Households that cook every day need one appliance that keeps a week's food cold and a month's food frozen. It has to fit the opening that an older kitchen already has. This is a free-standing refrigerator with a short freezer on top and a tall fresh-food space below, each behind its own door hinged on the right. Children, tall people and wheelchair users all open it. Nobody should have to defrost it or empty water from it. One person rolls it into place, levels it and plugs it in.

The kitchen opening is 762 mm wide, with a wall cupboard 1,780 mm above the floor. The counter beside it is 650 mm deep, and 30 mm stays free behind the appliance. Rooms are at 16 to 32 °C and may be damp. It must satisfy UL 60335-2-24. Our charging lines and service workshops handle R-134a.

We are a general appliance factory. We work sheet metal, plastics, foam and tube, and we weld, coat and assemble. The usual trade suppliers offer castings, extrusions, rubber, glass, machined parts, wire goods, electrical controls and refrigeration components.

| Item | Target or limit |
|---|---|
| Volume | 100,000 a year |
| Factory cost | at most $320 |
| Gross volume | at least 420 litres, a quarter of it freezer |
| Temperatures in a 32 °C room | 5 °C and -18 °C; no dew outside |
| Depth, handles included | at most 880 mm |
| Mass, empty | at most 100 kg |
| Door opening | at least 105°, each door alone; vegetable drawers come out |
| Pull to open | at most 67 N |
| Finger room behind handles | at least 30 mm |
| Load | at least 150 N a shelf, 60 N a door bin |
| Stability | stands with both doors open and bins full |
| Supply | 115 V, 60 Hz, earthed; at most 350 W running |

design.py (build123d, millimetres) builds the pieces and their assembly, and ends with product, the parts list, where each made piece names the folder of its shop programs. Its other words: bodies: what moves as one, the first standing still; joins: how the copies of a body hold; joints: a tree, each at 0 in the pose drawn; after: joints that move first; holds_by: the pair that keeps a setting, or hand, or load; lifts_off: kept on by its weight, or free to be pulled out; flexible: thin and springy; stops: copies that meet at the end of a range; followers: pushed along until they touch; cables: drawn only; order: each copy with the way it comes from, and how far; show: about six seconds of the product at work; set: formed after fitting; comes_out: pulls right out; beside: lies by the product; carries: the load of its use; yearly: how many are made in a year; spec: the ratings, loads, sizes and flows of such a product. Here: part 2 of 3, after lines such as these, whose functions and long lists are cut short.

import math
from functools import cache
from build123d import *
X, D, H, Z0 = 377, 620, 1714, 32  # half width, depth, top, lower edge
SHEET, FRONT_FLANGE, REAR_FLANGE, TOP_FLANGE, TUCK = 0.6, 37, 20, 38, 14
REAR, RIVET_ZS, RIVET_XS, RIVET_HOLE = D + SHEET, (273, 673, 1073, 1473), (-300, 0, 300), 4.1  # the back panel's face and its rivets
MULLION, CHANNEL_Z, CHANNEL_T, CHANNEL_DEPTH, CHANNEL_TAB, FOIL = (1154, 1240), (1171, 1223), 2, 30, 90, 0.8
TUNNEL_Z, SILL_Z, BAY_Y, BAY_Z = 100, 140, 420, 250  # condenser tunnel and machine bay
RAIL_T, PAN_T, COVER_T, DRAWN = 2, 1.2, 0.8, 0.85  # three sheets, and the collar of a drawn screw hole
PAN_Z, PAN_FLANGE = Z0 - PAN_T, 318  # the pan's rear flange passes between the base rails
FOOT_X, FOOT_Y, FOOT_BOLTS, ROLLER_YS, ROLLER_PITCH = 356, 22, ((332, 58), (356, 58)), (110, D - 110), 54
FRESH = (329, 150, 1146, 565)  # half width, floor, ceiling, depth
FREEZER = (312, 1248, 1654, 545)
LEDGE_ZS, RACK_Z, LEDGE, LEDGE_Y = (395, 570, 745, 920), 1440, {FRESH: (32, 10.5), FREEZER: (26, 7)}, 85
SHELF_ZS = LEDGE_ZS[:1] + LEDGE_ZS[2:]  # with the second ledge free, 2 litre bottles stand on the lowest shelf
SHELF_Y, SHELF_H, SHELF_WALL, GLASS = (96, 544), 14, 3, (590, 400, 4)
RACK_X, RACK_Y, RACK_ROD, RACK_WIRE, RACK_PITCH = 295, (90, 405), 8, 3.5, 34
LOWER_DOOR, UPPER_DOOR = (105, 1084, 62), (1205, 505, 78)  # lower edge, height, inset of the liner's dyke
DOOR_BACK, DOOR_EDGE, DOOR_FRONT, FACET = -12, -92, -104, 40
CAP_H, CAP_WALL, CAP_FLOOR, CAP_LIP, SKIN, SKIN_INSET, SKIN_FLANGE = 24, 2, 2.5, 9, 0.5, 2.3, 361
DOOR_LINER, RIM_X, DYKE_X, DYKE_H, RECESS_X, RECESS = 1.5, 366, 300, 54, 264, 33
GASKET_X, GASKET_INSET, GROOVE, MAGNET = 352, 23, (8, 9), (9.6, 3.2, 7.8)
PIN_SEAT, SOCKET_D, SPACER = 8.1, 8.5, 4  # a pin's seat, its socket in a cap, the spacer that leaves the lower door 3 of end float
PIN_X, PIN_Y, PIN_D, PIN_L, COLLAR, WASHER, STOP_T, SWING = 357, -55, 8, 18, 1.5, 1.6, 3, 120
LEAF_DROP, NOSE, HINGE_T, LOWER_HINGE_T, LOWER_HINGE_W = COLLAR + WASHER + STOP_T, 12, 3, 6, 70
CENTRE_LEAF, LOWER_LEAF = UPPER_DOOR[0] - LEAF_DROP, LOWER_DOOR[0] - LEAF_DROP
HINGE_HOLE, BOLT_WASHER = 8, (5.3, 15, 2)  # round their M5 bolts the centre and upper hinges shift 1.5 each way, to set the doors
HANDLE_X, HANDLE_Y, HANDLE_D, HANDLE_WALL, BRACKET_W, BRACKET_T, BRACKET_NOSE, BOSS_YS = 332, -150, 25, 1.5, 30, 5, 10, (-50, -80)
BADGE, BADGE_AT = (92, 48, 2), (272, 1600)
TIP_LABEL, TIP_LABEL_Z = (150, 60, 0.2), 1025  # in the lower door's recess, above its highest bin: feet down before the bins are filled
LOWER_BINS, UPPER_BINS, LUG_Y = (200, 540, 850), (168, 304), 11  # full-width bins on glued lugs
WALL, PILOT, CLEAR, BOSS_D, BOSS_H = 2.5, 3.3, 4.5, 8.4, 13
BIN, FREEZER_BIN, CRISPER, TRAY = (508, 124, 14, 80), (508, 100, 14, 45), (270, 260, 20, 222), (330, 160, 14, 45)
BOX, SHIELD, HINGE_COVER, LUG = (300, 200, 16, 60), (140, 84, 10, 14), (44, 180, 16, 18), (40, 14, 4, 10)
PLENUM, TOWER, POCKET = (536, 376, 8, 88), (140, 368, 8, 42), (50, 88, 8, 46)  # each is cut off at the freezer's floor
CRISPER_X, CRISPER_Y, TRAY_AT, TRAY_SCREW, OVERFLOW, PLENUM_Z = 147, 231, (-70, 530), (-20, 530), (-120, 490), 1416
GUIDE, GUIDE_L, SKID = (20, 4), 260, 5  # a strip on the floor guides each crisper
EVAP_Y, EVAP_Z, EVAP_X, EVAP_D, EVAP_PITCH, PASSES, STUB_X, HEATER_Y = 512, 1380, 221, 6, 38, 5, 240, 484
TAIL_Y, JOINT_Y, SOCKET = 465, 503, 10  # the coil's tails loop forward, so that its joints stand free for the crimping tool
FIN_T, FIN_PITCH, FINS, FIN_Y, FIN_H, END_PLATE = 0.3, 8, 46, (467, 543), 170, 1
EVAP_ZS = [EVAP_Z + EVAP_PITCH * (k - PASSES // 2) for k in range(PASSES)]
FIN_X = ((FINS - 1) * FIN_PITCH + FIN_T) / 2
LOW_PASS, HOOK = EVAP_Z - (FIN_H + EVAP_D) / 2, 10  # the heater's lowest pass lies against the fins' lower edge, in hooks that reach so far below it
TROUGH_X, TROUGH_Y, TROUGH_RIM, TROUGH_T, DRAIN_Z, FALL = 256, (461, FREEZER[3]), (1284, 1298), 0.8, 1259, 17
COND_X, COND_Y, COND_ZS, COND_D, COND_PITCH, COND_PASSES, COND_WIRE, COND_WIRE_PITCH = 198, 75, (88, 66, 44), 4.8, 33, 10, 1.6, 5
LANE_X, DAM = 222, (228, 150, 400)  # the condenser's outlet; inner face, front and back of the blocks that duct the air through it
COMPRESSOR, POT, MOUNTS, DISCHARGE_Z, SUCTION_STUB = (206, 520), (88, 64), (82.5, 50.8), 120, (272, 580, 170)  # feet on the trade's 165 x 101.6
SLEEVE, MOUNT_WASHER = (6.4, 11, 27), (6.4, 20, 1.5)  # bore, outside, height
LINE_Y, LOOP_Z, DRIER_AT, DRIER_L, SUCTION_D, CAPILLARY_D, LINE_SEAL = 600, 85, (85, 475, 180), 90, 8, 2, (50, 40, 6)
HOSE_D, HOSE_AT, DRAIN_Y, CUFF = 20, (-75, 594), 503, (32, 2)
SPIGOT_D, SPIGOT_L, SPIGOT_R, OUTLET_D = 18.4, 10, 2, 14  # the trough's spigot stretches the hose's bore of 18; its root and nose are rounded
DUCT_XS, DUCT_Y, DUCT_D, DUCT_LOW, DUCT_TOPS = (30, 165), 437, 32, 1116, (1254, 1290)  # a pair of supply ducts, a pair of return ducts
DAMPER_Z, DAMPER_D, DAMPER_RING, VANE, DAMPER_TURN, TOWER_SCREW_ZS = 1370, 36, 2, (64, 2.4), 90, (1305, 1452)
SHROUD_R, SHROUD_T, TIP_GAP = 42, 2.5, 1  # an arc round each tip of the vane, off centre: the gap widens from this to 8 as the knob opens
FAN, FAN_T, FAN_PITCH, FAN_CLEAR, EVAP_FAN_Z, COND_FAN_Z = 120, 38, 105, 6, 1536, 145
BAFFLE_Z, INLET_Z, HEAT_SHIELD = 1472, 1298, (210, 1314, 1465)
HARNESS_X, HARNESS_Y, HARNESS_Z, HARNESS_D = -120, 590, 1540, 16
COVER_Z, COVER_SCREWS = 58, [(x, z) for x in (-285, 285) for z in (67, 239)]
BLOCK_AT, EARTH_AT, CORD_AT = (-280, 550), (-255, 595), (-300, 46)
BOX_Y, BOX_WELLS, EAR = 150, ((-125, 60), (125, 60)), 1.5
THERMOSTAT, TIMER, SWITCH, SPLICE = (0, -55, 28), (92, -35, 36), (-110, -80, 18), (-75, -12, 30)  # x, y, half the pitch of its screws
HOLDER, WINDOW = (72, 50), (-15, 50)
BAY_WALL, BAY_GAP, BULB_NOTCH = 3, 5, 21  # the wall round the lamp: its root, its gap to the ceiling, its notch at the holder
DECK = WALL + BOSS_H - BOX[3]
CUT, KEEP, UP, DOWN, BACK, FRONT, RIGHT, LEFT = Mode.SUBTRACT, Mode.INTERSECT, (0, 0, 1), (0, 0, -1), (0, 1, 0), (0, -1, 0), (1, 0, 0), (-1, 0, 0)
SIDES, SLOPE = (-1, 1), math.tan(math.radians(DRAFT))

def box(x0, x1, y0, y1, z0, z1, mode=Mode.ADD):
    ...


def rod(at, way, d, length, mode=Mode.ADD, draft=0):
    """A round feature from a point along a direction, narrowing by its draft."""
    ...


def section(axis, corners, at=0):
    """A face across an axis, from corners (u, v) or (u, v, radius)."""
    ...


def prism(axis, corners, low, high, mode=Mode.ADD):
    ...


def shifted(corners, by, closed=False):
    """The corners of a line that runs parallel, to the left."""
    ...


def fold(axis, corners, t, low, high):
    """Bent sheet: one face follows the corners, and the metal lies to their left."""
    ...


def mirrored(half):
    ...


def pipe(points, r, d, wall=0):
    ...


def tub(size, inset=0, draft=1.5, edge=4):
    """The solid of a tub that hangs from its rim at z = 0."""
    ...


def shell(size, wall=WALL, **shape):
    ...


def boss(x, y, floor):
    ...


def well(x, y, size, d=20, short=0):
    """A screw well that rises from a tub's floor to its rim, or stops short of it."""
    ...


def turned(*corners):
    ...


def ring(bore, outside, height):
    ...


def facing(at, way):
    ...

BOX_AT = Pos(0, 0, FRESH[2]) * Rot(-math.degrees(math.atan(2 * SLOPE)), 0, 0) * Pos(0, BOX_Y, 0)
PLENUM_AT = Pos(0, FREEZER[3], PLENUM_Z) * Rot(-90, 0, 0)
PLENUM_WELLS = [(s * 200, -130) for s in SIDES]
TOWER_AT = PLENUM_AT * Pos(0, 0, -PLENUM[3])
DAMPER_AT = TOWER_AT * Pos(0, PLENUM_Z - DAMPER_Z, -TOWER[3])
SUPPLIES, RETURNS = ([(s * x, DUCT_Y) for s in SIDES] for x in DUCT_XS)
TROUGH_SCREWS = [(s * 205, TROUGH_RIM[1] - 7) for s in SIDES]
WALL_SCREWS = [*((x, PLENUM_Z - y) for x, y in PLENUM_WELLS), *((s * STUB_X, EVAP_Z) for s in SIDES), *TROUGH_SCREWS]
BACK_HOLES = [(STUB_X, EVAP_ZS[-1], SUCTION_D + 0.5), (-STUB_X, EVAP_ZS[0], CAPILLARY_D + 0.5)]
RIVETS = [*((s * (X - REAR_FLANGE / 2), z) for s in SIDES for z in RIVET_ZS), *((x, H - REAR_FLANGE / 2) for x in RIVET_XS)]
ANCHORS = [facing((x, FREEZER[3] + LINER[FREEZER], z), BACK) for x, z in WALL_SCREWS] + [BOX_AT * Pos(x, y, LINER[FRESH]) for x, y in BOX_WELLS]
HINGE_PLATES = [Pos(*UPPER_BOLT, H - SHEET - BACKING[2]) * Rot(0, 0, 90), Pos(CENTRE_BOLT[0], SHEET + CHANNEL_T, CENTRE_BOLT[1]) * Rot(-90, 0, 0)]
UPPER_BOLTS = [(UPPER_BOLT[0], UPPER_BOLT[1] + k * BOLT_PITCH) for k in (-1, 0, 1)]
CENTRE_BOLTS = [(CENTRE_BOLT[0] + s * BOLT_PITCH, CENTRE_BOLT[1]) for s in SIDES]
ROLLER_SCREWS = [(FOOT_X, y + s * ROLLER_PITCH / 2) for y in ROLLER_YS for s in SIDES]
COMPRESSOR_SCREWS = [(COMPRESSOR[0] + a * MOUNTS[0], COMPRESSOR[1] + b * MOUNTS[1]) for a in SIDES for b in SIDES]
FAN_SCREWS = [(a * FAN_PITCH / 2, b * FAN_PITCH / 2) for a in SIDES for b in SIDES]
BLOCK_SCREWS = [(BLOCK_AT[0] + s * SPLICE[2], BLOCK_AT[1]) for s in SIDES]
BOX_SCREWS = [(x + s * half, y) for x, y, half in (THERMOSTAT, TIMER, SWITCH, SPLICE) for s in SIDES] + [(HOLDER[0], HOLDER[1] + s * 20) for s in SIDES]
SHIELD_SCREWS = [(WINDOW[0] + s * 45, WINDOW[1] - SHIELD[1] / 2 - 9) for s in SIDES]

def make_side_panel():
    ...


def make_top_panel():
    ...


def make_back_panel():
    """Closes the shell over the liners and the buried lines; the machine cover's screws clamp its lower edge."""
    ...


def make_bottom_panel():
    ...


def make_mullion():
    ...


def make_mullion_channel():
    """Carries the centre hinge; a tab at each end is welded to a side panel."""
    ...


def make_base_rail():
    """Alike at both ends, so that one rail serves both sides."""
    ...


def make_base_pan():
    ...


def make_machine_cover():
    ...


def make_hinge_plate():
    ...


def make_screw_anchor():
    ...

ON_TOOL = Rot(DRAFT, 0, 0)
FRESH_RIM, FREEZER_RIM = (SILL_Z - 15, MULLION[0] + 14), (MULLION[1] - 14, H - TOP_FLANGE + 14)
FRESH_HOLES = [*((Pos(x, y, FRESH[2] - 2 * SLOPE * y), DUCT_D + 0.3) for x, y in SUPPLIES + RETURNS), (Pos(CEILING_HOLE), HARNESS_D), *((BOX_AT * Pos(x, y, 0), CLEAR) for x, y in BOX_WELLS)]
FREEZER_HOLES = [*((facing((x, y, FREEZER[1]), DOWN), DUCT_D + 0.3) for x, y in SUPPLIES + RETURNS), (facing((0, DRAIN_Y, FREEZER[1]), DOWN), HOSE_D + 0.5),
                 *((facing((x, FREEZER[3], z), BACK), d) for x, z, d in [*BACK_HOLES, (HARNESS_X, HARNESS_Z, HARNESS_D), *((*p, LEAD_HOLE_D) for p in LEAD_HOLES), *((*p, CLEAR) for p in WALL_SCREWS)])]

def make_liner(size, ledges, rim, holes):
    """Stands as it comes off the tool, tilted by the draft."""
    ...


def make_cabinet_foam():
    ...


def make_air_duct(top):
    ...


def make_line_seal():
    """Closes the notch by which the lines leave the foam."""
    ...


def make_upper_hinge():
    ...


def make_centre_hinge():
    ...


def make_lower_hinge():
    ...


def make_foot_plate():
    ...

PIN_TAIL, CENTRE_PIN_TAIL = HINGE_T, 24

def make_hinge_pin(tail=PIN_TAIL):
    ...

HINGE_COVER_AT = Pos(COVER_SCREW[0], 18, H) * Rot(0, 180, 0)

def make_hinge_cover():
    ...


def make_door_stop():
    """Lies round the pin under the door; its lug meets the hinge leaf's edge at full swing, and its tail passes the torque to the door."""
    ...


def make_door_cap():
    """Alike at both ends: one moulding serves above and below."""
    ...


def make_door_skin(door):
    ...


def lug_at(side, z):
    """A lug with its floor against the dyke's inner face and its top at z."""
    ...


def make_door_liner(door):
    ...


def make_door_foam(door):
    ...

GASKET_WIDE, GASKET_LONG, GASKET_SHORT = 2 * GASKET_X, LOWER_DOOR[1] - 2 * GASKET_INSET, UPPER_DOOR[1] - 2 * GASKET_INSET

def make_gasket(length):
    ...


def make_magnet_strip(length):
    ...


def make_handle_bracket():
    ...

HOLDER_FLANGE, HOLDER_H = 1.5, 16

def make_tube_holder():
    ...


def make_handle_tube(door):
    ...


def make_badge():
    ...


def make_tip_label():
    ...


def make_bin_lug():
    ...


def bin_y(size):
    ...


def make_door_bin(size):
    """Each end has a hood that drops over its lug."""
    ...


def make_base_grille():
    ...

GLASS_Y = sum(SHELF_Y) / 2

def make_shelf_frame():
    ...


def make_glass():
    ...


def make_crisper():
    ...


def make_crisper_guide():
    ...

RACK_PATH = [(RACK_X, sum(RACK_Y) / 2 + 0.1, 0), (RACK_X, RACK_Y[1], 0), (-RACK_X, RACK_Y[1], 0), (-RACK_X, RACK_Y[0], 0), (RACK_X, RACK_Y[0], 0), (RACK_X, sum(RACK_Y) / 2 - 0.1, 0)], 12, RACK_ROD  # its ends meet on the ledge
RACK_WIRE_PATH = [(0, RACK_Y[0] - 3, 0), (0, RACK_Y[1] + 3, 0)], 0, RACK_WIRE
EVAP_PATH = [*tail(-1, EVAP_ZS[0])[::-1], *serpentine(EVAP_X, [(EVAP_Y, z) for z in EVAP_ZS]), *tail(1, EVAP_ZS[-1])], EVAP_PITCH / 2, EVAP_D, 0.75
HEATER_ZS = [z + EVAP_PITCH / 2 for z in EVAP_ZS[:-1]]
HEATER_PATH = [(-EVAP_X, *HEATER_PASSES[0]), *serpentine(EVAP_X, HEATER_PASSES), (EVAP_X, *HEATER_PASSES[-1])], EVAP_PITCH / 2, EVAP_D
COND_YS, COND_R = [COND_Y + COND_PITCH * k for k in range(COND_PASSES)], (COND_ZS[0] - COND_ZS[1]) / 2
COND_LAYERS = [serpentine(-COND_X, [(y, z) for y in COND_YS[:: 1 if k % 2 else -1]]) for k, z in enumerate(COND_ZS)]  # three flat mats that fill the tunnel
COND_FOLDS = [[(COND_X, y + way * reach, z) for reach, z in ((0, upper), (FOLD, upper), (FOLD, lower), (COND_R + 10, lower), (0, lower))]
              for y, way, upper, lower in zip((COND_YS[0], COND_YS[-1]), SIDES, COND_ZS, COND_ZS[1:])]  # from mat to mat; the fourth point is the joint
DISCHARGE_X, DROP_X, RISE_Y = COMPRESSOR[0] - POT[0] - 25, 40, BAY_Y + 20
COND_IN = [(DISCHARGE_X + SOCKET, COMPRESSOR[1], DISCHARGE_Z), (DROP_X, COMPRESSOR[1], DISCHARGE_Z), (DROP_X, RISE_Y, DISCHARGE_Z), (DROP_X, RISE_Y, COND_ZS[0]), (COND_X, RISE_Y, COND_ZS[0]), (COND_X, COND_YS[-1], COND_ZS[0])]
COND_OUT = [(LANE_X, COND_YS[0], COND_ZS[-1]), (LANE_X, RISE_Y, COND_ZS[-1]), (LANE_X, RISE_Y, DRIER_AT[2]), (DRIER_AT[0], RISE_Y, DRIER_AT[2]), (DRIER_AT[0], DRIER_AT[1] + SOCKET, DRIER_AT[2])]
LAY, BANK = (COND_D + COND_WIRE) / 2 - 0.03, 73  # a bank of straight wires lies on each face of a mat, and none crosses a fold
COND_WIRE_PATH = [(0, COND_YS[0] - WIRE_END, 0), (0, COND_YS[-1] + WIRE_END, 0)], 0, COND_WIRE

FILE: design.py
COND_WIRES = [Pos((k - BANK // 2) * COND_WIRE_PITCH, 0, z + s * LAY) for z in COND_ZS for s in SIDES for k in range(BANK)]
EXCHANGER_X = STUB_X - (SUCTION_D + CAPILLARY_D) / 2  # in the foam the capillary runs down beside the suction line, and warms it

SUCTION_PATH = [(STUB_X, JOINT_Y + 1, EVAP_ZS[-1]), (STUB_X, LINE_Y, EVAP_ZS[-1]), (STUB_X, LINE_Y, LOOP_Z), (SUCTION_STUB[0], LINE_Y, LOOP_Z),  # this loop takes up the compressor's rocking
                (SUCTION_STUB[0], LINE_Y, SUCTION_STUB[2]), (SUCTION_STUB[0], SUCTION_STUB[1] - SOCKET, SUCTION_STUB[2])], 16, SUCTION_D, 0.75
CAPILLARY_PATH = [(-STUB_X, JOINT_Y + 1, EVAP_ZS[0]), (-STUB_X, LINE_Y, EVAP_ZS[0]), (EXCHANGER_X, LINE_Y, EVAP_ZS[-2]), (EXCHANGER_X, LINE_Y, DRIER_AT[2]),
                  (DRIER_AT[0], LINE_Y, DRIER_AT[2]), (DRIER_AT[0], DRIER_AT[1] + DRIER_L - SOCKET, DRIER_AT[2])], 10, CAPILLARY_D, 0.7
HOSE_PATH = [(0, DRAIN_Y, DRAIN_Z - SPIGOT_R), (0, DRAIN_Y, 1215), (*HOSE_AT, 1135), (*HOSE_AT, Z0 + TRAY[3] + 5)], 50, HOSE_D, 1  # falls by 34 degrees at the least
JOINTS_AT = [facing((x, JOINT_Y, z), BACK) for x, z, _ in BACK_HOLES]


def condenser_length(k):
    start, end = [COND_IN, *(points[3:] for points in COND_FOLDS)], [*(points[:4] for points in COND_FOLDS), COND_OUT]
    return [*start[k], *COND_LAYERS[k], *end[k]], COND_R, COND_D, 0.7


def make_drain_hose():
    with BuildPart() as part:
        add(pipe(*HOSE_PATH))
        add(Pos(0, DRAIN_Y, FREEZER[1]) * ring(HOSE_D - 2, *CUFF))  # this cuff is sealed onto the freezer's floor before the foam is poured
    return part.part


def make_connector(d):
    r, line, end = EVAP_D / 2, d / 2, SOCKET + 1
    return turned((r + 0.8, -end), (6, -end), (6, end), (line + 1.2, end), (line, end - 2), (line, 1), (min(r, line) - 0.5, 1), (r - 0.75, -1), (r, -1), (r, 1 - end))


def make_joint_wrap(d):
    """Keeps melt water off the joint of copper and aluminium."""
    r, line, end, sleeve = EVAP_D / 2 + 0.02, d / 2 + 0.02, SOCKET + 1, 6.02
    return turned((r, -end - 8), (r + 1, -end - 8), (7, -end - 1), (7, end + 1), (line + 1, end + 8), (line, end + 8), (line, end), (sleeve, end), (sleeve, -end), (r, -end))


def notches(zs, front):
    """Slots for the tube and barbed notches for the heater, open to the front; z about the coil's middle."""
    r, corners = EVAP_D / 2, []
    for z in sorted(zs, reverse=True):
        half = [(r, front), (r, EVAP_Y + r, r)] if z in EVAP_ZS else [(r - 0.35, front), (r - 0.35, HEATER_Y - 2), (r, HEATER_Y - 1.5), (r, HEATER_Y + r, r)]
        corners += [(y, z - EVAP_Z + v, *rest) for v, y, *rest in mirrored(half)]
    return corners


def fin_outline(back, foot=None):
    return [(FIN_Y[0], -FIN_H / 2), *(foot or [(back, -FIN_H / 2)]), (back, FIN_H / 2), (FIN_Y[0], FIN_H / 2), *notches(EVAP_ZS + HEATER_ZS, FIN_Y[0])]


# Each fin ends below in a barbed hook, which carries the heater's lowest pass and takes its heat
FIN_HOOK = [(EVAP_Y + y, z - FIN_H / 2, *r) for y, z, *r in ((EVAP_D / 2, 0, EVAP_D / 2), (EVAP_D / 2, -EVAP_D, EVAP_D / 2), (-1.5, -EVAP_D), (-2.5, 0.7 - EVAP_D), (-5, -EVAP_D), (-5, -HOOK))]
FIN_OUTLINE = fin_outline(FIN_Y[1], [*FIN_HOOK, (FIN_Y[1], -FIN_H / 2 - HOOK)])


def make_drain_probe():
    """Clips on the heater's lowest pass, about which it is drawn; its tongue lies against the trough's spigot, and keeps it and the drain thawed."""
    r, floor, back = EVAP_D / 2, DRAIN_Z - LOW_PASS, DRAIN_Y - EVAP_Y + SPIGOT_D / 2 - TROUGH_T - 0.1
    tip = [(back - 4, floor - 20, 1), (back - 1.6, floor - 20, 1), (back - 1.6, floor - SPIGOT_L + 2)]
    notch = [(y, z, *rest) for z, y, *rest in mirrored([(r - 0.35, -7), (r - 0.35, -2), (r, -1.5), (r, r, r)])]
    with BuildPart() as part:
        prism("x", [(-7, floor + 12, 3), (back - 4, floor + 3, 3), *tip, (back, floor - SPIGOT_L + 4), (back, floor + 3, 3), (9, floor + 12, 3), (9, 6.5, 3), (-7, 6.5), *notch], -END_PLATE / 2, END_PLATE / 2)
    return part.part


FIN_FLANGES = [(FIN_Y[1], -FIN_H / 2 + 4, FIN_H / 2 - 4), *((FIN_Y[0], s * 1.75 * EVAP_PITCH - 4, s * 1.75 * EVAP_PITCH + 4) for s in SIDES)]


def make_fins():
    with BuildPart() as part:
        for y, low, high in FIN_FLANGES:
            box(-FIN_X, FIN_X, y, y + math.copysign(FIN_T, EVAP_Y - y), low, high)
        plate = Solid.extrude(section("x", FIN_OUTLINE, -FIN_X), (FIN_T, 0, 0))
        add([Pos(k * FIN_PITCH, 0, 0) * plate for k in range(FINS)])
    return part.part


def make_end_plate():
    with BuildPart() as part:
        prism("x", fin_outline(FREEZER[3] - 4), FIN_X, FIN_X + END_PLATE)
        fold("z", [(STUB_X + 10, FREEZER[3]), (FIN_X, FREEZER[3], 2 * END_PLATE), (FIN_X, FREEZER[3] - 4)], END_PLATE, -40, 40)
        rod((STUB_X, FREEZER[3], 0), FRONT, CLEAR, END_PLATE, CUT)
    return part.part


def trough_body(inset):
    """The floor falls from both ends to the outlet, where a spigot is drawn down."""
    (front, back), top, end = TROUGH_Y, TROUGH_RIM[1] + 6, TROUGH_X + 20
    floor = [(-end, DRAIN_Z + FALL), (-22, DRAIN_Z, 80), (22, DRAIN_Z, 80), (end, DRAIN_Z + FALL)]
    with BuildPart() as part:
        prism("z", shifted(mirrored([(TROUGH_X, front, 24), (TROUGH_X, back, 24)]), inset, True), DRAIN_Z - 5, top)
        prism("y", [*shifted(floor, inset), (end, top), (-end, top)], 0, D, KEEP)
        fillet([e for f in part.faces() if abs(f.normal_at().Z) < 0.01 for e in f.edges() if e.bounding_box().max.Z < top - 1], 10 - inset)
        rod((0, DRAIN_Y, DRAIN_Z + inset), DOWN, SPIGOT_D - 2 * inset, SPIGOT_L)
        fillet(part.faces().filter_by(Plane.XY).sort_by(Axis.Z)[1].inner_wires()[0].edges(), SPIGOT_R + inset)
        fillet(part.faces().sort_by(Axis.Z)[0].edges(), SPIGOT_R - inset)
    return part.part


TROUGH_HOLES = [((0, DRAIN_Y, DRAIN_Z - SPIGOT_L), UP, OUTLET_D), *(((x, TROUGH_Y[1], z), FRONT, CLEAR) for x, z in TROUGH_SCREWS)]


def make_drain_trough():
    """Its back stands up behind the coil; its front is low enough for the screwdriver, and its ends to pass under the capillary."""
    (front, back), (low, high) = TROUGH_Y, TROUGH_RIM
    with BuildPart() as part:
        add(trough_body(0))
        add(trough_body(TROUGH_T), mode=CUT)
        prism("x", [(0, low), (EVAP_Y, low), (back - 10, high), (D, high), (D, H), (0, H)], -X, X, CUT)
        prism("y", mirrored([(X, 0), (X, low), (STUB_X - 8, low), (STUB_X - 22, high)]), 0, D, KEEP)
        for at, way, d in TROUGH_HOLES:
            rod(at, way, d, 2 * TROUGH_T, CUT)
    return part.part


def make_drip_tray():
    """A chimney round its screw keeps the water in; a lower one lets a flood out through the base pan."""
    floor = -TRAY[3]
    with BuildPart() as part:
        shell(TRAY, 2)
        for (x, y), top, d, hole in ((TRAY_SCREW, 0, 15, CLEAR), (OVERFLOW, -6, 11, 9)):
            x, y = x - TRAY_AT[0], y - TRAY_AT[1]
            rod((x, y, floor + 1), UP, d + 4, top - floor - 1, draft=0.6)
            rod((x, y, top), DOWN, d, top - floor - 2, CUT, draft=0.6)
            rod((x, y, floor), UP, hole, 2, CUT)
    return part.part


KEYHOLE = mirrored([(1.8, -8), (1.8, -1.6), (2.4, -0.8), (2.4, 0.8), (1, 2.3)])
MOUNT_OUTLINE, MOUNT_L = [(-8, 0), (9, 0), (9, TUNNEL_Z - Z0 - 1), (-8, TUNNEL_Z - Z0 - 1), *((x, z - Z0 + v) for z in COND_ZS for v, x in KEYHOLE)], 12
MOUNTS_AT = [Pos(s * COND_X, COND_YS[k] + COND_PITCH / 2, Z0) * Rot(0, 0, 90 - 90 * s) for s, k in ((-1, 0), (-1, -2), (1, 1), (1, -3))]

def make_condenser_mount():
    """Snaps over a return bend of each layer."""
    with BuildPart() as part:
        prism("y", MOUNT_OUTLINE, -MOUNT_L / 2, MOUNT_L / 2)
    return part.part


# The fan grille and the air tower on its face; their y points down
FLOOR = PLENUM_Z - FREEZER[1]
POCKETS_AT = [Pos(x, FLOOR - 22, 4 - PLENUM[3]) for x, _ in RETURNS]

def make_fan_grille():
    """Covers the evaporator. Air enters above the trough's rim, from the freezer by slots and from the return ducts by two pockets."""
    face, rib = -PLENUM[3], PLENUM_Z - BAFFLE_Z
    with BuildPart() as part:
        shell(PLENUM, draft=1)
        add([place * tub(POCKET) & Pos(0, 0, face + 1) * Solid.make_box(2 * X, 2 * X, 60, Plane((-X, -X, -60))) for place in POCKETS_AT])
        add([place * tub(POCKET, WALL) for place in POCKETS_AT], mode=CUT)
        prism("x", [(FLOOR + 50, 0), (FLOOR + 50, face - 50), (FLOOR, face - 50), (FLOOR - 2, -26), (FLOOR - 24, 0)], -X, X, CUT)
        for x, y in PLENUM_WELLS:
            well(x, y, PLENUM)
        for z in TOWER_SCREW_ZS:
            rod((0, PLENUM_Z - z, face + 0.5), DOWN, BOSS_D, BOSS_H + 0.5, draft=0.6)
            rod((0, PLENUM_Z - z, face - BOSS_H), UP, PILOT, BOSS_H, CUT, draft=0.6)
        with BuildPart():  # a baffle over the coil lets air rise only between the fins
            prism("x", [(rib + u, z) for u, z in mirrored([(1.6, face + 1), (0.8, -1)])], -X, X)
            prism("y", mirrored([(FIN_X + 3, 0), (FIN_X + 1, FIN_Y[0] - 1 - FREEZER[3])]), -FLOOR, FLOOR, CUT)
            add(tub(PLENUM, 1, draft=1), mode=KEEP)
        with BuildSketch(Plane.XY.offset(face)):
            with Locations(*((s * (DUCT_XS[1] + t * 59), PLENUM_Z - INLET_Z) for s in SIDES for t in SIDES)):
                with GridLocations(12.5, 0, 5, 1):
                    SlotOverall(24, 9, rotation=90)
            with Locations((0, PLENUM_Z - EVAP_FAN_Z)):
                Circle(56)
                with Locations(*FAN_SCREWS):
                    Circle(FAN_CLEAR / 2)
        extrude(amount=WALL, mode=CUT)
    return part.part


def make_air_tower():
    """Takes the fan's air: slots let most of it into the freezer, the rest goes down past the damper to the supply ducts."""
    face, knob, peg, throat = -TOWER[3], PLENUM_Z - DAMPER_Z, 27, VANE[0] / 2 + TIP_GAP + SHROUD_T / 2
    beside = math.degrees(math.asin((VANE[1] / 2 + 2) / peg))
    with BuildPart() as part:
        shell(TOWER)
        prism("x", [(FLOOR + 50, 0), (FLOOR + 50, face), (FLOOR - 0.2, face), (FLOOR - 1, 0)], -X, X, CUT)
        for z in TOWER_SCREW_ZS:
            well(0, PLENUM_Z - z, TOWER, 12, BOSS_H)
        with BuildPart():  # a partition, whose gap the vane closes
            prism("x", [(knob + u, z) for u, z in mirrored([(1.1, face + 1), (0.7, -0.3)])], -X, X)
            prism("y", mirrored([(throat, 0), (throat, face)]), -FLOOR, FLOOR, CUT)
            add(tub(TOWER, 1), mode=KEEP)
        with BuildSketch(Plane.XY.offset(face + 1)):  # the shrouds, which meter the air
            with BuildLine(mode=Mode.PRIVATE):
                arcs = [CenterArc((s * (throat - SHROUD_R), knob), SHROUD_R, -90 * s, 90) for s in SIDES]
            for arc in arcs:
                SlotArc(arc, SHROUD_T)
        extrude(amount=-face - 1.3, taper=0.6)
        rod((0, knob, face + 1), UP, DAMPER_D + 8, 4.3)
        rod((0, knob, face + 5.3), DOWN, DAMPER_D + 1.6 * DAMPER_RING, 2.8, CUT, draft=0.6)  # squeezes the friction ring by a fifth
        rod((0, knob, face), UP, DAMPER_D + 0.4, WALL, CUT)
        for angle in (-beside, DAMPER_TURN + beside):  # the vane's stops
            rod((Pos(0, knob, face + 1) * Rot(0, 0, angle) * Pos(0, -peg, 0)).position, UP, 4.1, 12, draft=0.6)
        with BuildSketch(Plane.XY.offset(face)):
            with Locations((0, PLENUM_Z - EVAP_FAN_Z)):
                with GridLocations(0, 12, 1, 9):
                    SlotOverall(100, 6)
        extrude(amount=WALL, mode=CUT)
        with BuildSketch(Plane.XY.offset(face)):
            with Locations((0, knob)):
                with PolarLocations(24, 5, -90, DAMPER_TURN, endpoint=True):
                    Rectangle(6, 1.2)
        extrude(amount=0.4, mode=CUT)
    return part.part


DAMPER_FLANGE = (5.5, 8)


def make_damper():
    """A knob with a butterfly vane behind it, shut in between the tower and the fan grille."""
    (low, high), (width, t) = DAMPER_FLANGE, VANE
    with BuildPart() as part:
        rod((0, 0, low), UP, DAMPER_D + 8, high - low)
        rod((0, 0, low), DOWN, DAMPER_D, low, draft=0.6)
        rod((0, 0, 0), UP, DAMPER_D - 4, low, CUT, draft=1)
        extrude(section("z", mirrored([(t / 2, -DAMPER_D / 2 + 1), (t / 2, DAMPER_D / 2 - 1)]), low), low + 10, dir=DOWN, taper=0.6)
        extrude(section("z", mirrored([(t / 2, -width / 2), (t / 2, width / 2)]), high), TOWER[3] - high - 0.3, dir=UP, taper=0.6)
    return part.part


def make_heat_shield():
    """Lines the fan grille in front of the defrost heater; its lip drips into the trough."""
    half, low, high = HEAT_SHIELD
    with BuildPart() as part:
        fold("x", [(PLENUM_Z - high, 0), (PLENUM_Z - low, 0, 1), (PLENUM_Z - low + 6, 6)], FIN_T, -half, half)
    return part.part


# Controls
PLUNGER_Z, PLUNGER_HOLE, DIAL_D, DIAL_H, SHAFT_D, DIAL_TURN = -33, 8.5, 50, 12, 6, 270


def make_control_box():
    """A wall round the lamp bay keeps the hand that changes the bulb away from the terminals."""
    floor, half, front = WALL - BOX[3], SHIELD[0] / 2 - 4, WINDOW[1] - SHIELD[1] / 2 + 4
    bay = [(WINDOW[0] + half, BOX[1]), (WINDOW[0] + half, front, 7), (WINDOW[0] - half, front, 7), (WINDOW[0] - half, BOX[1])]
    with BuildPart() as part:
        shell(BOX)
        with BuildPart():
            extrude(section("z", [*bay, *shifted(bay, BAY_WALL)[::-1]], floor), -floor - BAY_GAP, dir=UP, taper=1)
            add(tub(BOX, 1), mode=KEEP)
            prism("x", [(HOLDER[1] + u, z) for u, z in mirrored([(BULB_NOTCH / 2, DECK), (BULB_NOTCH / 2 + 0.5, 0)])], WINDOW[0], HOLDER[0], CUT)  # the holder stands behind this notch
        for x, y in BOX_WELLS:
            well(x, y, BOX, 16)
        for x, y in BOX_SCREWS:
            boss(x, y, floor)
        for x, y in SHIELD_SCREWS:
            rod((x, y, floor - 0.5), UP, BOSS_D, BOSS_H, draft=0.6)
            rod((x, y, -BOX[3]), UP, PILOT, BOSS_H, CUT, draft=0.6)
        rod((SWITCH[0], -BOX[1] / 2, PLUNGER_Z), BACK, PLUNGER_HOLE, 4, CUT)  # the plunger fills the front wall's only opening
        with BuildSketch(Plane.XY.offset(-BOX[3])):
            with Locations(WINDOW):
                RectangleRounded(SHIELD[0] - 10, SHIELD[1] - 10, 6)
            with Locations(THERMOSTAT[:2]):
                Circle(7)
            with Locations((THERMOSTAT[0] - 62, THERMOSTAT[1])):  # air reaches the thermostat
                with GridLocations(8, 0, 4, 1):
                    SlotOverall(34, 3, rotation=90)
        extrude(amount=WALL, mode=CUT)
        box(THERMOSTAT[0] - 0.6, THERMOSTAT[0] + 0.6, THERMOSTAT[1] - 35, THERMOSTAT[1] - 27, -BOX[3], 0.4 - BOX[3], CUT)  # index mark
    return part.part


def make_lamp_shield():
    with BuildPart() as part:
        shell(SHIELD, 2)
        for x, y in SHIELD_SCREWS:
            x, y = x - WINDOW[0], y - WINDOW[1]
            prism("z", [(x - 8, 1 - SHIELD[1] / 2), (x - 8, y - 8, 4), (x + 8, y - 8, 4), (x + 8, 1 - SHIELD[1] / 2)], -2, 0)
            rod((x, y, 0), DOWN, CLEAR, 2, CUT)
    return part.part


def make_dial():
    with BuildPart() as part:
        revolve(section("y", [(0, 0), (DIAL_D / 2 - 0.3, 0, 1.5), (DIAL_D / 2, DIAL_H), (DIAL_D / 2 - 2, DIAL_H), (DIAL_D / 2 - 2.3, 2), (5, 2), (4.8, DIAL_H), (0, DIAL_H)]), Axis.Z)
        with BuildSketch(Plane.XY.offset(2)):
            Circle(SHAFT_D / 2 - 0.04)
            with Locations((0, 4.46)):
                Rectangle(SHAFT_D, 6, mode=CUT)
        extrude(amount=DIAL_H, taper=-0.55, mode=CUT)
        prism("x", mirrored([(0.5, 4), (0.7, DIAL_H)]), -6, 6, CUT)  # a spring ring draws the slit hub onto the shaft
        with BuildSketch():
            with PolarLocations(19, 7, 135, DIAL_TURN, endpoint=True):
                Rectangle(6, 1.2)
        extrude(amount=0.4, mode=CUT)
    return part.part


# Bought parts
def make_screw(length=13, d=4.2):
    with BuildPart() as part:
        revolve(section("y", [(0, -length), (0.1 * d, -length), (d / 2, 0.8 * d - length), (d / 2, 0), (0.95 * d, 0), (0.95 * d, 0.48 * d), (0.63 * d, 0.83 * d), (0, 0.83 * d)]), Axis.Z)
    return part.part


def make_countersunk_screw():
    with BuildPart() as part:
        revolve(section("y", [(0, -16), (0.4, -16), (2.1, -13), (2.1, -2), (4.1, 0), (0, 0)]), Axis.Z)
        for a, b in ((2, 0.4), (0.4, 2)):
            box(-a, a, -b, b, -1.6, 0, CUT)
    return part.part


def make_hexagon(d, flats, height, length=0):
    """A bolt, or without a length a nut."""
    with BuildPart() as part:
        with BuildSketch():
            RegularPolygon(flats / 2, 6, major_radius=False)
            if not length:
                Circle(d / 2, mode=CUT)
        extrude(amount=height)
        if length:
            rod((0, 0, 0), DOWN, d, length)
    return part.part


def make_clinch_nut(d, shank, outside, height):
    return turned((d / 2, -0.9), (shank / 2, -0.9), (shank / 2, 0), (outside / 2, 0), (outside / 2, height), (d / 2, height))


def make_blind_rivet():
    """As set, through two sheets, with its mandrel's head shut in."""
    grip = 2 * SHEET
    return turned((0, -grip - 5), (2, -grip - 5), (2.9, -grip - 1.6), (2.5, -grip), (2, -grip), (2, 0), (4, 0), (4, 0.6), (1.2, 1.7), (1.2, 0.5), (0, 0.5))


def make_dial_ring():
    with BuildPart() as part:
        revolve(section("y", [(4.86, 7), (5.26, 7), (5.18, 11), (4.78, 11)]), Axis.Z, 340)
    return part.part


def make_mullion_heater():
    with BuildPart() as part:
        box(-330, 250, SHEET + CHANNEL_T, SHEET + CHANNEL_T + FOIL, CHANNEL_Z[0] + 10, CHANNEL_Z[1] - 10)
    return part.part


def make_air_dam():
    with BuildPart() as part:
        prism("y", [(DAM[0], Z0 + RAIL_T), (X - SHEET - RAIL_T, Z0 + RAIL_T, RAIL_T), (X - SHEET - RAIL_T, TUNNEL_Z - RAIL_T, RAIL_T), (DAM[0], TUNNEL_Z - RAIL_T)], *DAM[1:])
    return part.part


def make_roller(wheel):
    with BuildPart() as part:
        if wheel:
            rod((-11, 0, 13), RIGHT, 26, 22)
            rod((-11, 0, 13), RIGHT, 6.2, 22, CUT)
        else:
            box(-16, 16, -35, 35, PAN_Z - 2, PAN_Z)
            for s in SIDES:
                prism("x", mirrored([(8, 6, 4), (18, PAN_Z - 2)]), *sorted((s * 11.5, s * 13.5)))
                rod((0, s * ROLLER_PITCH / 2, PAN_Z), DOWN, CLEAR, 2, CUT)
            rod((-13, 0, 13), RIGHT, 6, 26)
    return part.part


def make_compressor():
    """The pot with its feet, its three stubs and the cover over starter and protector; z from the floor."""
    with BuildPart() as part:
        for low, high, more, edge in ((46, 205, 0, 40), (128, 136, 3, 0)):
            with BuildSketch(Plane.XY.offset(low)):
                SlotOverall(2 * (POT[0] + more), 2 * (POT[1] + more))
            extrude(amount=high - low)
            if edge:
                fillet(part.edges().filter_by(Plane.XY), edge)
        for s in SIDES:
            prism("z", [(s * x, y, 10) for x, y in ((50, -64), (96, -64), (96, 64), (50, 64))], 52, 55)
            for t in SIDES:
                rod((s * MOUNTS[0], t * MOUNTS[1], 52), UP, 16, 3, CUT)
        for at, way, d in (((DISCHARGE_X - COMPRESSOR[0], 0, DISCHARGE_Z), RIGHT, COND_D), (Vector(SUCTION_STUB) - Vector(COMPRESSOR), FRONT, SUCTION_D)):
            rod(at, way, d + 2, 30)
            rod(at, way, d + 0.1, 24, CUT)
        rod((-40, 45, 160), BACK, 6, 40)  # the loop is evacuated and charged here, then pinched and brazed shut
        box(-45, 5, POT[1] - 10, POT[1] + 20, 80, 120)
    return part.part


def make_compressor_mounts():
    return turned((SLEEVE[1] / 2, Z0), (12, Z0), (12, 52), (8, 52), (8, 55), (10, 55), (10, 58), (SLEEVE[1] / 2, 58))


def make_fan(rotor):
    """Blows toward -z."""
    with BuildPart() as part:
        if rotor:
            rod((0, 0, 4), UP, 50, FAN_T - 5)
            rod((0, 0, 4), UP, 6.1, 12, CUT)
            add([Rot(0, 0, 72 * k) * Pos(39, 0, 14) * Rot(25, 0, 0) * Pos(-16, -16, -0.6) * Solid.make_box(30, 32, 1.2) for k in range(5)])
        else:
            with BuildSketch():
                RectangleRounded(FAN, FAN, 6)
                Circle(57.5, mode=CUT)
                with Locations(*FAN_SCREWS):
                    Circle(4.3 / 2, mode=CUT)
            extrude(amount=FAN_T)
            box(-58, 58, -3, 3, 0, 3.5)
            rod((0, 0, 0), UP, 50, 3.8)
            rod((0, 0, 0), UP, 6, 15.9)
    return part.part


def unit(width, depth, height, half, tabs, rows):
    """A control's case on two ears, with push-on tabs on its top. The wires leave sideways, by insulated flag receptacles 13 high."""
    box(-width / 2, width / 2, -depth / 2, depth / 2, 0, height)
    box(-half - 5, half + 5, -5, 5, 0, EAR)
    for s in SIDES:
        rod((s * half, 0, 0), UP, CLEAR, EAR, CUT)
    for x in tabs:
        for y in rows:
            box(x - 2.4, x + 2.4, y - 0.4, y + 0.4, height, height + TAB)


TAB, THERMOSTAT_TABS, TIMER_TABS, PAIR_TABS, BLOCK_TABS, BLOCK_ROWS = 6, (-12, 0, 12), (-18, -6, 6, 18), (-5, 5), (-15, 0, 15), (-14, -7, 0, 7, 14)
CASE_H, PLUNGER_OUT, OVERTRAVEL = 24, 8, 4
PLUNGER_TIP = (BOX_AT.inverse() * Pos(0, DOOR_BACK + DYKE_H, (BOX_AT * Pos(0, -BOX[1] / 2, PLUNGER_Z)).position.Z)).position.Y - SWITCH[1] + 0.1


def make_control(width, depth, half, tabs, bore=None, rows=(0,)):
    with BuildPart() as part:
        unit(width, depth, CASE_H, half, tabs, rows)
        if bore:
            rod(*bore, CUT)
    return part.part


def make_shaft():
    with BuildPart() as part:
        rod((0, 0, 12), DOWN, SHAFT_D, 12 + DECK + BOX[3] + DIAL_H - 1)
        box(-3, 3, 1.5, 3, -40, -DECK - BOX[3], CUT)
    return part.part


def make_plunger():
    with BuildPart() as part:
        rod((0, PLUNGER_TIP, PLUNGER_Z - DECK), BACK, 7, 14 - OVERTRAVEL - PLUNGER_TIP)
        fillet(part.faces().sort_by(Axis.Y)[0].edges(), 3)
    return part.part


def make_defrost_thermostat():
    r = EVAP_D / 2
    with BuildPart() as part:
        box(-5, 5, -7, 7, -4, 14)
        prism("x", mirrored([(r - 0.35, -4), (r - 0.35, -1.5), (r, 0), (r, r, r)]), -5, 5, CUT)
    return part.part


def make_plug():
    """NEMA 5-15P."""
    with BuildPart() as part:
        with BuildSketch():
            RectangleRounded(26, 26, 8)
        extrude(amount=26)
        rod((0, 0, 26), UP, 14, 20, draft=6)
        for s in SIDES:
            box(s * 6.35 - 0.76, s * 6.35 + 0.76, 2, 8.35, -17.5, 0)
        rod((0, -6.7, 0), DOWN, 4.75, 20.6)
    return part.part


# Where the copies stand
LOWER, UPPER = Pos(0, 0, LOWER_DOOR[0]), Pos(0, 0, UPPER_DOOR[0])
DOORS = (LOWER_DOOR, UPPER_DOOR)
DOOR_ENDS = [Pos(0, 0, z + k * h) * Rot(0, 180 * k, 0) for z, h, _ in DOORS for k in (0, 1)]
HANDLE_ENDS = [Pos(-HANDLE_X, 0, 0) * end for end in DOOR_ENDS]
STOPS_AT = [Pos(PIN_X, PIN_Y, z) for z, *_ in DOORS]
OTHER_SIDE = Pos(0, D, 0) * Rot(0, 0, 180)
FANS_AT = [PLENUM_AT * Pos(0, PLENUM_Z - EVAP_FAN_Z, WALL - PLENUM[3]), Pos(0, REAR, COND_FAN_Z) * Rot(90, 0, 0)]
ROLLERS_AT = [Pos(s * FOOT_X, y, 0) for s in SIDES for y in ROLLER_YS]
THERMOSTAT_AT, TIMER_AT, SWITCH_AT = (BOX_AT * Pos(x, y, DECK) for x, y, _ in (THERMOSTAT, TIMER, SWITCH))
HOLDER_AT, TERMINALS_AT = BOX_AT * Pos(*HOLDER, DECK) * Rot(0, 0, 90), [Pos(*BLOCK_AT, Z0), BOX_AT * Pos(*SPLICE[:2], DECK)]
BOLTS_AT = [facing((x, -HINGE_T, z), FRONT) for x, z in CENTRE_BOLTS] + [Pos(x, y, H + HINGE_T) for x, y in UPPER_BOLTS]
DEFROST_AT, PLUG_AT = Pos(FIN_X + 14, EVAP_Y, EVAP_ZS[-2]) * Rot(-90, 0, 0), Pos(CORD_AT[0], D + 220, 13) * Rot(90, 0, 0)


def frame(door, across):
    """Places of a gasket's two strips that run across the door, or its two upright ones."""
    z, h, _ = door
    if across:
        return [Location(Plane((0, DOOR_BACK, z + h / 2 - s * (h / 2 - GASKET_INSET)), (s, 0, 0), BACK)) for s in SIDES]
    return [Location(Plane((s * GASKET_X, DOOR_BACK, z + h / 2), (0, 0, s), BACK)) for s in SIDES]


def copies(piece, places):
    return [place * piece for place in places]


if __name__ == "__main__":
    screw, bolt, pin, nut = make_screw(), make_hexagon(5, 8, 3.5, 16), make_hinge_pin(), make_clinch_nut(6, 8.7, 11, 4)
    small_screw, dial_at = turned((0, -8), (2, -8), (2, 0), (4, 0), (4, 1.8), (2.6, 3.1), (0, 3.1)), BOX_AT * Pos(*THERMOSTAT[:2], -BOX[3] - DIAL_H - 1)
    bins = [(z, level) for (z, *_), levels in zip(DOORS, (LOWER_BINS, UPPER_BINS)) for level in levels]
    across, long, short = frame(LOWER_DOOR, True) + frame(UPPER_DOOR, True), frame(LOWER_DOOR, False), frame(UPPER_DOOR, False)
    assembly = Compound(children=[
        *copies(make_side_panel(), [Pos(), Pos(0, 0, Z0 + H) * Rot(0, 180, 0)]),  # Side panel
        *copies(make_base_rail(), [Pos(), OTHER_SIDE]),  # Base rail
        *copies(nut, [Pos(s * x, y, Z0 + RAIL_T) for s in (1, -1) for x, y in FOOT_BOLTS]),  # Clinch nut
        Pos() * make_top_panel(),  # Top panel
        Pos() * make_back_panel(),  # Back panel
        *copies(make_blind_rivet(), [facing((x, REAR, z), BACK) for x, z in RIVETS]),  # Back rivet
        Pos() * make_bottom_panel(),  # Bottom panel
        Pos() * make_mullion(),  # Mullion
        Pos() * make_mullion_channel(),  # Mullion channel
        Pos() * make_mullion_heater(),  # Mullion heater

        Pos(HARNESS_X, HARNESS_Y, BAY_Z) * turned((5.5, -2), (10, -2), (10, 0), (8, 0), (8, SHEET), (8.8, SHEET), (7, 2.6), (5.5, 2.6)),  # Grommet
        *copies(make_air_dam(), [Pos(), Pos(0, 0, Z0 + TUNNEL_Z) * Rot(0, 180, 0)]),  # Air dam

        *copies(make_hinge_plate(), HINGE_PLATES),  # Backing plate
        ON_TOOL.inverse() * make_liner(FRESH, LEDGE_ZS, FRESH_RIM, FRESH_HOLES),  # Fresh food liner
        ON_TOOL.inverse() * make_liner(FREEZER, (RACK_Z,), FREEZER_RIM, FREEZER_HOLES),  # Freezer liner
        *copies(make_screw_anchor(), ANCHORS),  # Screw anchor
        Pos() * make_cabinet_foam(),  # Cabinet foam
        *copies(make_air_duct(DUCT_TOPS[0]), [Pos(x, y, DUCT_LOW) for x, y in SUPPLIES]),  # Air duct
        *copies(make_air_duct(DUCT_TOPS[1]), [Pos(x, y, DUCT_LOW) for x, y in RETURNS]),  # Return duct
        TOWER_AT * make_air_tower(),  # Air tower
        DAMPER_AT * Pos(0, 0, WALL + 1.4) * Torus((DAMPER_D + DAMPER_RING) / 2, DAMPER_RING / 2),  # Damper ring
        DAMPER_AT * make_damper(),  # Damper knob
        Pos() * make_base_pan(),  # Base pan
        Pos() * make_machine_cover(),  # Machine cover
        Pos() * make_base_grille(),  # Base grille
        Pos() * make_foot_plate(),  # Foot plate
        *copies(turned((0, 0), (15, 0), (15, 5), (8, 7), (8, 13), (4, 13), (4, 43), (0, 43)), [Pos(s * FOOT_X, FOOT_Y, 0) for s in SIDES]),  # Levelling foot
        *copies(make_hexagon(8, 13, 6.8), [facing((s * FOOT_X, FOOT_Y, PAN_Z - LOWER_HINGE_T), DOWN) for s in SIDES]),  # Foot nut
        *copies(make_roller(False), ROLLERS_AT),  # Roller bracket
        *copies(make_roller(True), ROLLERS_AT),  # Roller
        Pos() * make_lower_hinge(),  # Lower hinge
        Pos() * make_centre_hinge(),  # Centre hinge
        Pos() * make_upper_hinge(),  # Upper hinge
        *copies(pin, [Pos(PIN_X, PIN_Y, LOWER_LEAF), facing((PIN_X, PIN_Y, H + HINGE_T + COLLAR), DOWN)]),  # Hinge pin
        Pos(PIN_X, PIN_Y, CENTRE_LEAF) * make_hinge_pin(CENTRE_PIN_TAIL),  # Centre pin
        *copies(ring(8.4, 16, WASHER), [Pos(PIN_X, PIN_Y, z) for z in (LOWER_LEAF + COLLAR, CENTRE_LEAF + COLLAR, sum(UPPER_DOOR[:2]))]),  # Hinge washer
        Pos(PIN_X, PIN_Y, sum(LOWER_DOOR[:2])) * ring(8.4, 14, SPACER),  # Hinge spacer
        HINGE_COVER_AT * make_hinge_cover(),  # Hinge cover
        *copies(make_hexagon(6, 10, 4, 16), [facing((s * x, y, PAN_Z - LOWER_HINGE_T), DOWN) for s in (1, -1) for x, y in FOOT_BOLTS]),  # Foot bolt
        *copies(ring(*BOLT_WASHER), BOLTS_AT),  # Bolt washer
        *copies(bolt, [place * Pos(0, 0, BOLT_WASHER[2]) for place in BOLTS_AT]),  # Bolt
        LOWER * make_door_skin(LOWER_DOOR),  # Lower door skin
        UPPER * make_door_skin(UPPER_DOOR),  # Freezer door skin
        LOWER * make_door_liner(LOWER_DOOR),  # Lower door liner
        UPPER * make_door_liner(UPPER_DOOR),  # Freezer door liner
        LOWER * make_door_foam(LOWER_DOOR),  # Lower door foam
        UPPER * make_door_foam(UPPER_DOOR),  # Freezer door foam
        *copies(make_door_cap(), DOOR_ENDS),  # Door cap
        *copies(turned((0, -8), (4.2, -8), (4.28, 0), (6.5, 0), (6, 1.2), (0, 1.2)), [Pos(-PIN_X, PIN_Y, z + h) for z, h, _ in DOORS]),  # Socket plug
        *copies(make_door_stop(), STOPS_AT),  # Door stop
        *copies(make_gasket(GASKET_WIDE), across),  # Cross gasket
        *copies(make_gasket(GASKET_LONG), long),  # Long gasket
        *copies(make_gasket(GASKET_SHORT), short),  # Short gasket
        *copies(make_magnet_strip(GASKET_WIDE), across),  # Cross magnet
        *copies(make_magnet_strip(GASKET_LONG), long),  # Long magnet
        *copies(make_magnet_strip(GASKET_SHORT), short),  # Short magnet
        *copies(make_handle_bracket(), HANDLE_ENDS),  # Handle bracket
        *copies(make_tube_holder(), [end * Pos(0, HANDLE_Y, 0) for end in HANDLE_ENDS]),  # Tube holder
        HANDLE_ENDS[0] * Pos(0, HANDLE_Y, HOLDER_FLANGE) * make_handle_tube(LOWER_DOOR),  # Long handle
        HANDLE_ENDS[2] * Pos(0, HANDLE_Y, HOLDER_FLANGE) * make_handle_tube(UPPER_DOOR),  # Short handle
        *copies(make_countersunk_screw(), [end * facing((0, y, -BRACKET_T), DOWN) for end in HANDLE_ENDS for y in (*BOSS_YS, HANDLE_Y)]),  # Handle screw
        Pos(BADGE_AT[0], DOOR_FRONT + SKIN_INSET, BADGE_AT[1]) * Rot(90, 0, 0) * make_badge(),  # Badge
        Pos(0, DOOR_BACK - RECESS, TIP_LABEL_Z) * make_tip_label(),  # Tip label
        *copies(make_bin_lug(), [Pos(0, 0, z) * lug_at(s, level) for z, level in bins for s in SIDES]),  # Bin lug
        *copies(make_door_bin(BIN), [LOWER * Pos(0, bin_y(BIN), level + WALL) for level in LOWER_BINS]),  # Door bin
        *copies(make_door_bin(FREEZER_BIN), [UPPER * Pos(0, bin_y(FREEZER_BIN), level + WALL) for level in UPPER_BINS]),  # Freezer bin
        *copies(make_shelf_frame(), [Pos(0, 0, z) for z in SHELF_ZS]),  # Shelf frame
        *copies(make_glass(), [Pos(0, GLASS_Y, z + SHELF_H - GLASS[2]) for z in SHELF_ZS]),  # Shelf glass
        *copies(make_crisper(), [Pos(s * CRISPER_X, CRISPER_Y, FRESH[1] + SKID + CRISPER[3]) for s in SIDES]),  # Crisper
        *copies(make_crisper_guide(), [Pos(s * CRISPER_X, CRISPER_Y - 20, FRESH[1]) for s in SIDES]),  # Crisper guide
        Pos(0, 0, RACK_Z + RACK_ROD / 2) * pipe(*RACK_PATH),  # Rack frame
        *copies(pipe(*RACK_WIRE_PATH), [Pos((k - 7.5) * RACK_PITCH, 0, RACK_Z + RACK_ROD + RACK_WIRE / 2 - 0.03) for k in range(16)]),  # Rack wire
        Pos() * pipe(*EVAP_PATH),  # Evaporator tube
        Pos(0, 0, EVAP_Z) * make_fins(),  # Evaporator fins
        *copies(make_end_plate(), [Pos(0, 0, EVAP_Z) * Rot(0, a, 0) for a in (0, 180)]),  # End plate
        Pos() * pipe(*HEATER_PATH),  # Defrost heater
        Pos(0, EVAP_Y, LOW_PASS) * make_drain_probe(),  # Drain probe
        DEFROST_AT * make_defrost_thermostat(),  # Defrost thermostat
        JOINTS_AT[0] * make_connector(SUCTION_D),  # Suction connector
        JOINTS_AT[1] * make_connector(CAPILLARY_D),  # Capillary connector
        JOINTS_AT[0] * make_joint_wrap(SUCTION_D),  # Suction wrap
        JOINTS_AT[1] * make_joint_wrap(CAPILLARY_D),  # Capillary wrap
        Pos() * make_drain_trough(),  # Drain trough
        Pos() * make_drain_hose(),  # Drain hose
        Pos(*TRAY_AT, Z0 + TRAY[3]) * make_drip_tray(),  # Drip tray
        PLENUM_AT * make_fan_grille(),  # Fan grille
        TOWER_AT * Pos(0, 0, WALL) * make_heat_shield(),  # Heat shield
        *copies(make_fan(False), FANS_AT),  # Fan frame
        *copies(make_fan(True), FANS_AT),  # Fan rotor
        Pos(*COMPRESSOR, 0) * make_compressor(),  # Compressor
        *copies(make_compressor_mounts(), [Pos(x, y, 0) for x, y in COMPRESSOR_SCREWS]),  # Compressor seat
        *copies(ring(*SLEEVE), [Pos(x, y, Z0) for x, y in COMPRESSOR_SCREWS]),  # Compressor sleeve
        *copies(ring(*MOUNT_WASHER), [Pos(x, y, Z0 + SLEEVE[2]) for x, y in COMPRESSOR_SCREWS]),  # Compressor washer
        Pos() * pipe(*condenser_length(0)),  # Top condenser tube
        Pos() * pipe(*condenser_length(1)),  # Middle condenser tube
        Pos() * pipe(*condenser_length(2)),  # Bottom condenser tube
        *copies(pipe(*COND_WIRE_PATH), COND_WIRES),  # Condenser wire
        *copies(make_condenser_mount(), MOUNTS_AT),  # Condenser mount
        facing(DRIER_AT, BACK) * turned((2.45, 0), (3.3, 0), (3.3, 12), (9.5, 20), (9.5, 70), (2, 78), (2, DRIER_L), (1.05, DRIER_L), (1.05, 76), (2.45, 76)),  # Drier
        Pos() * pipe(*SUCTION_PATH),  # Suction line
        Pos(STUB_X, LINE_Y, BAY_Z + SHEET) * make_line_seal(),  # Line seal
        Pos() * pipe(*CAPILLARY_PATH),  # Capillary
        BOX_AT * make_control_box(),  # Control box
        THERMOSTAT_AT * make_control(36, 34, THERMOSTAT[2], THERMOSTAT_TABS, ((0, 0, 0), UP, SHAFT_D + 0.1, 12.1)),  # Thermostat
        THERMOSTAT_AT * make_shaft(),  # Thermostat shaft
        dial_at * make_dial(),  # Dial
        dial_at * make_dial_ring(),  # Dial ring
        TIMER_AT * make_control(54, 46, TIMER[2], TIMER_TABS),  # Defrost timer
        SWITCH_AT * make_control(22, 30, SWITCH[2], PAIR_TABS, ((0, -15, PLUNGER_Z - DECK), BACK, 7.2, 29)),  # Door switch
        SWITCH_AT * make_plunger(),  # Switch plunger
        HOLDER_AT * make_control(26, 30, 20, PAIR_TABS, ((0, 15, 12), FRONT, 17, 18)),  # Lamp holder
        HOLDER_AT * facing((0, 15, 12), BACK) * turned((0, -18), (8.5, -18), (8.5, 2), (12.5, 12, 8), (12.5, 62, 12), (0, 62)),  # Bulb
        BOX_AT * Pos(*WINDOW, -BOX[3]) * make_lamp_shield(),  # Lamp shield
        *copies(make_control(46, 36, SPLICE[2], BLOCK_TABS, rows=BLOCK_ROWS), TERMINALS_AT),  # Terminal block
        facing((CORD_AT[0], REAR, CORD_AT[1]), BACK) * turned((4, -10.8), (6, -10.8), (7.4, -PAN_T - 0.1), (6.95, -PAN_T - 0.1), (6.95, 0), (8.5, 0), (8.5, 7.2), (4, 7.2)),  # Strain relief
        PLUG_AT * make_plug(),  # Plug

        *copies(screw, [facing((s * x, y, PAN_Z - 2), DOWN) for s in SIDES for x, y in ROLLER_SCREWS]),  # Roller screw
        *copies(screw, [*(Pos(x, y, Z0 + EAR) for x, y in BLOCK_SCREWS), Pos(*TRAY_SCREW, Z0 + 2)]),  # Pan screw
        Pos(*EARTH_AT, Z0 + 1) * small_screw,  # Earth screw
        facing((*EARTH_AT, PAN_Z), DOWN) * make_clinch_nut(4, 5.4, 7.9, 2),  # Earth nut
        Pos(*EARTH_AT, Z0) * ring(4.4, 9, 1),  # Earth terminal

        *copies(make_hexagon(6, 10, 4, 35), [Pos(x, y, Z0 + SLEEVE[2] + MOUNT_WASHER[2]) for x, y in COMPRESSOR_SCREWS]),  # Compressor screw
        *copies(nut, [facing((x, y, PAN_Z), DOWN) for x, y in COMPRESSOR_SCREWS]),  # Compressor nut
        *copies(screw, [facing((x, FREEZER[3] - t, z), FRONT) for (x, z), t in zip(WALL_SCREWS, (WALL, WALL, END_PLATE, END_PLATE, TROUGH_T, TROUGH_T))]),  # Wall screw
        *copies(screw, [TOWER_AT * facing((0, PLENUM_Z - z, -BOSS_H - WALL), DOWN) for z in TOWER_SCREW_ZS]),  # Tower screw
        *copies(make_screw(13, 5.5), [fan * facing((x, y, -t), DOWN) for fan, t in zip(FANS_AT, (WALL, COVER_T)) for x, y in FAN_SCREWS]),  # Fan screw
        *copies(screw, [facing((x, REAR + COVER_T, z), BACK) for x, z in COVER_SCREWS]),  # Cover screw
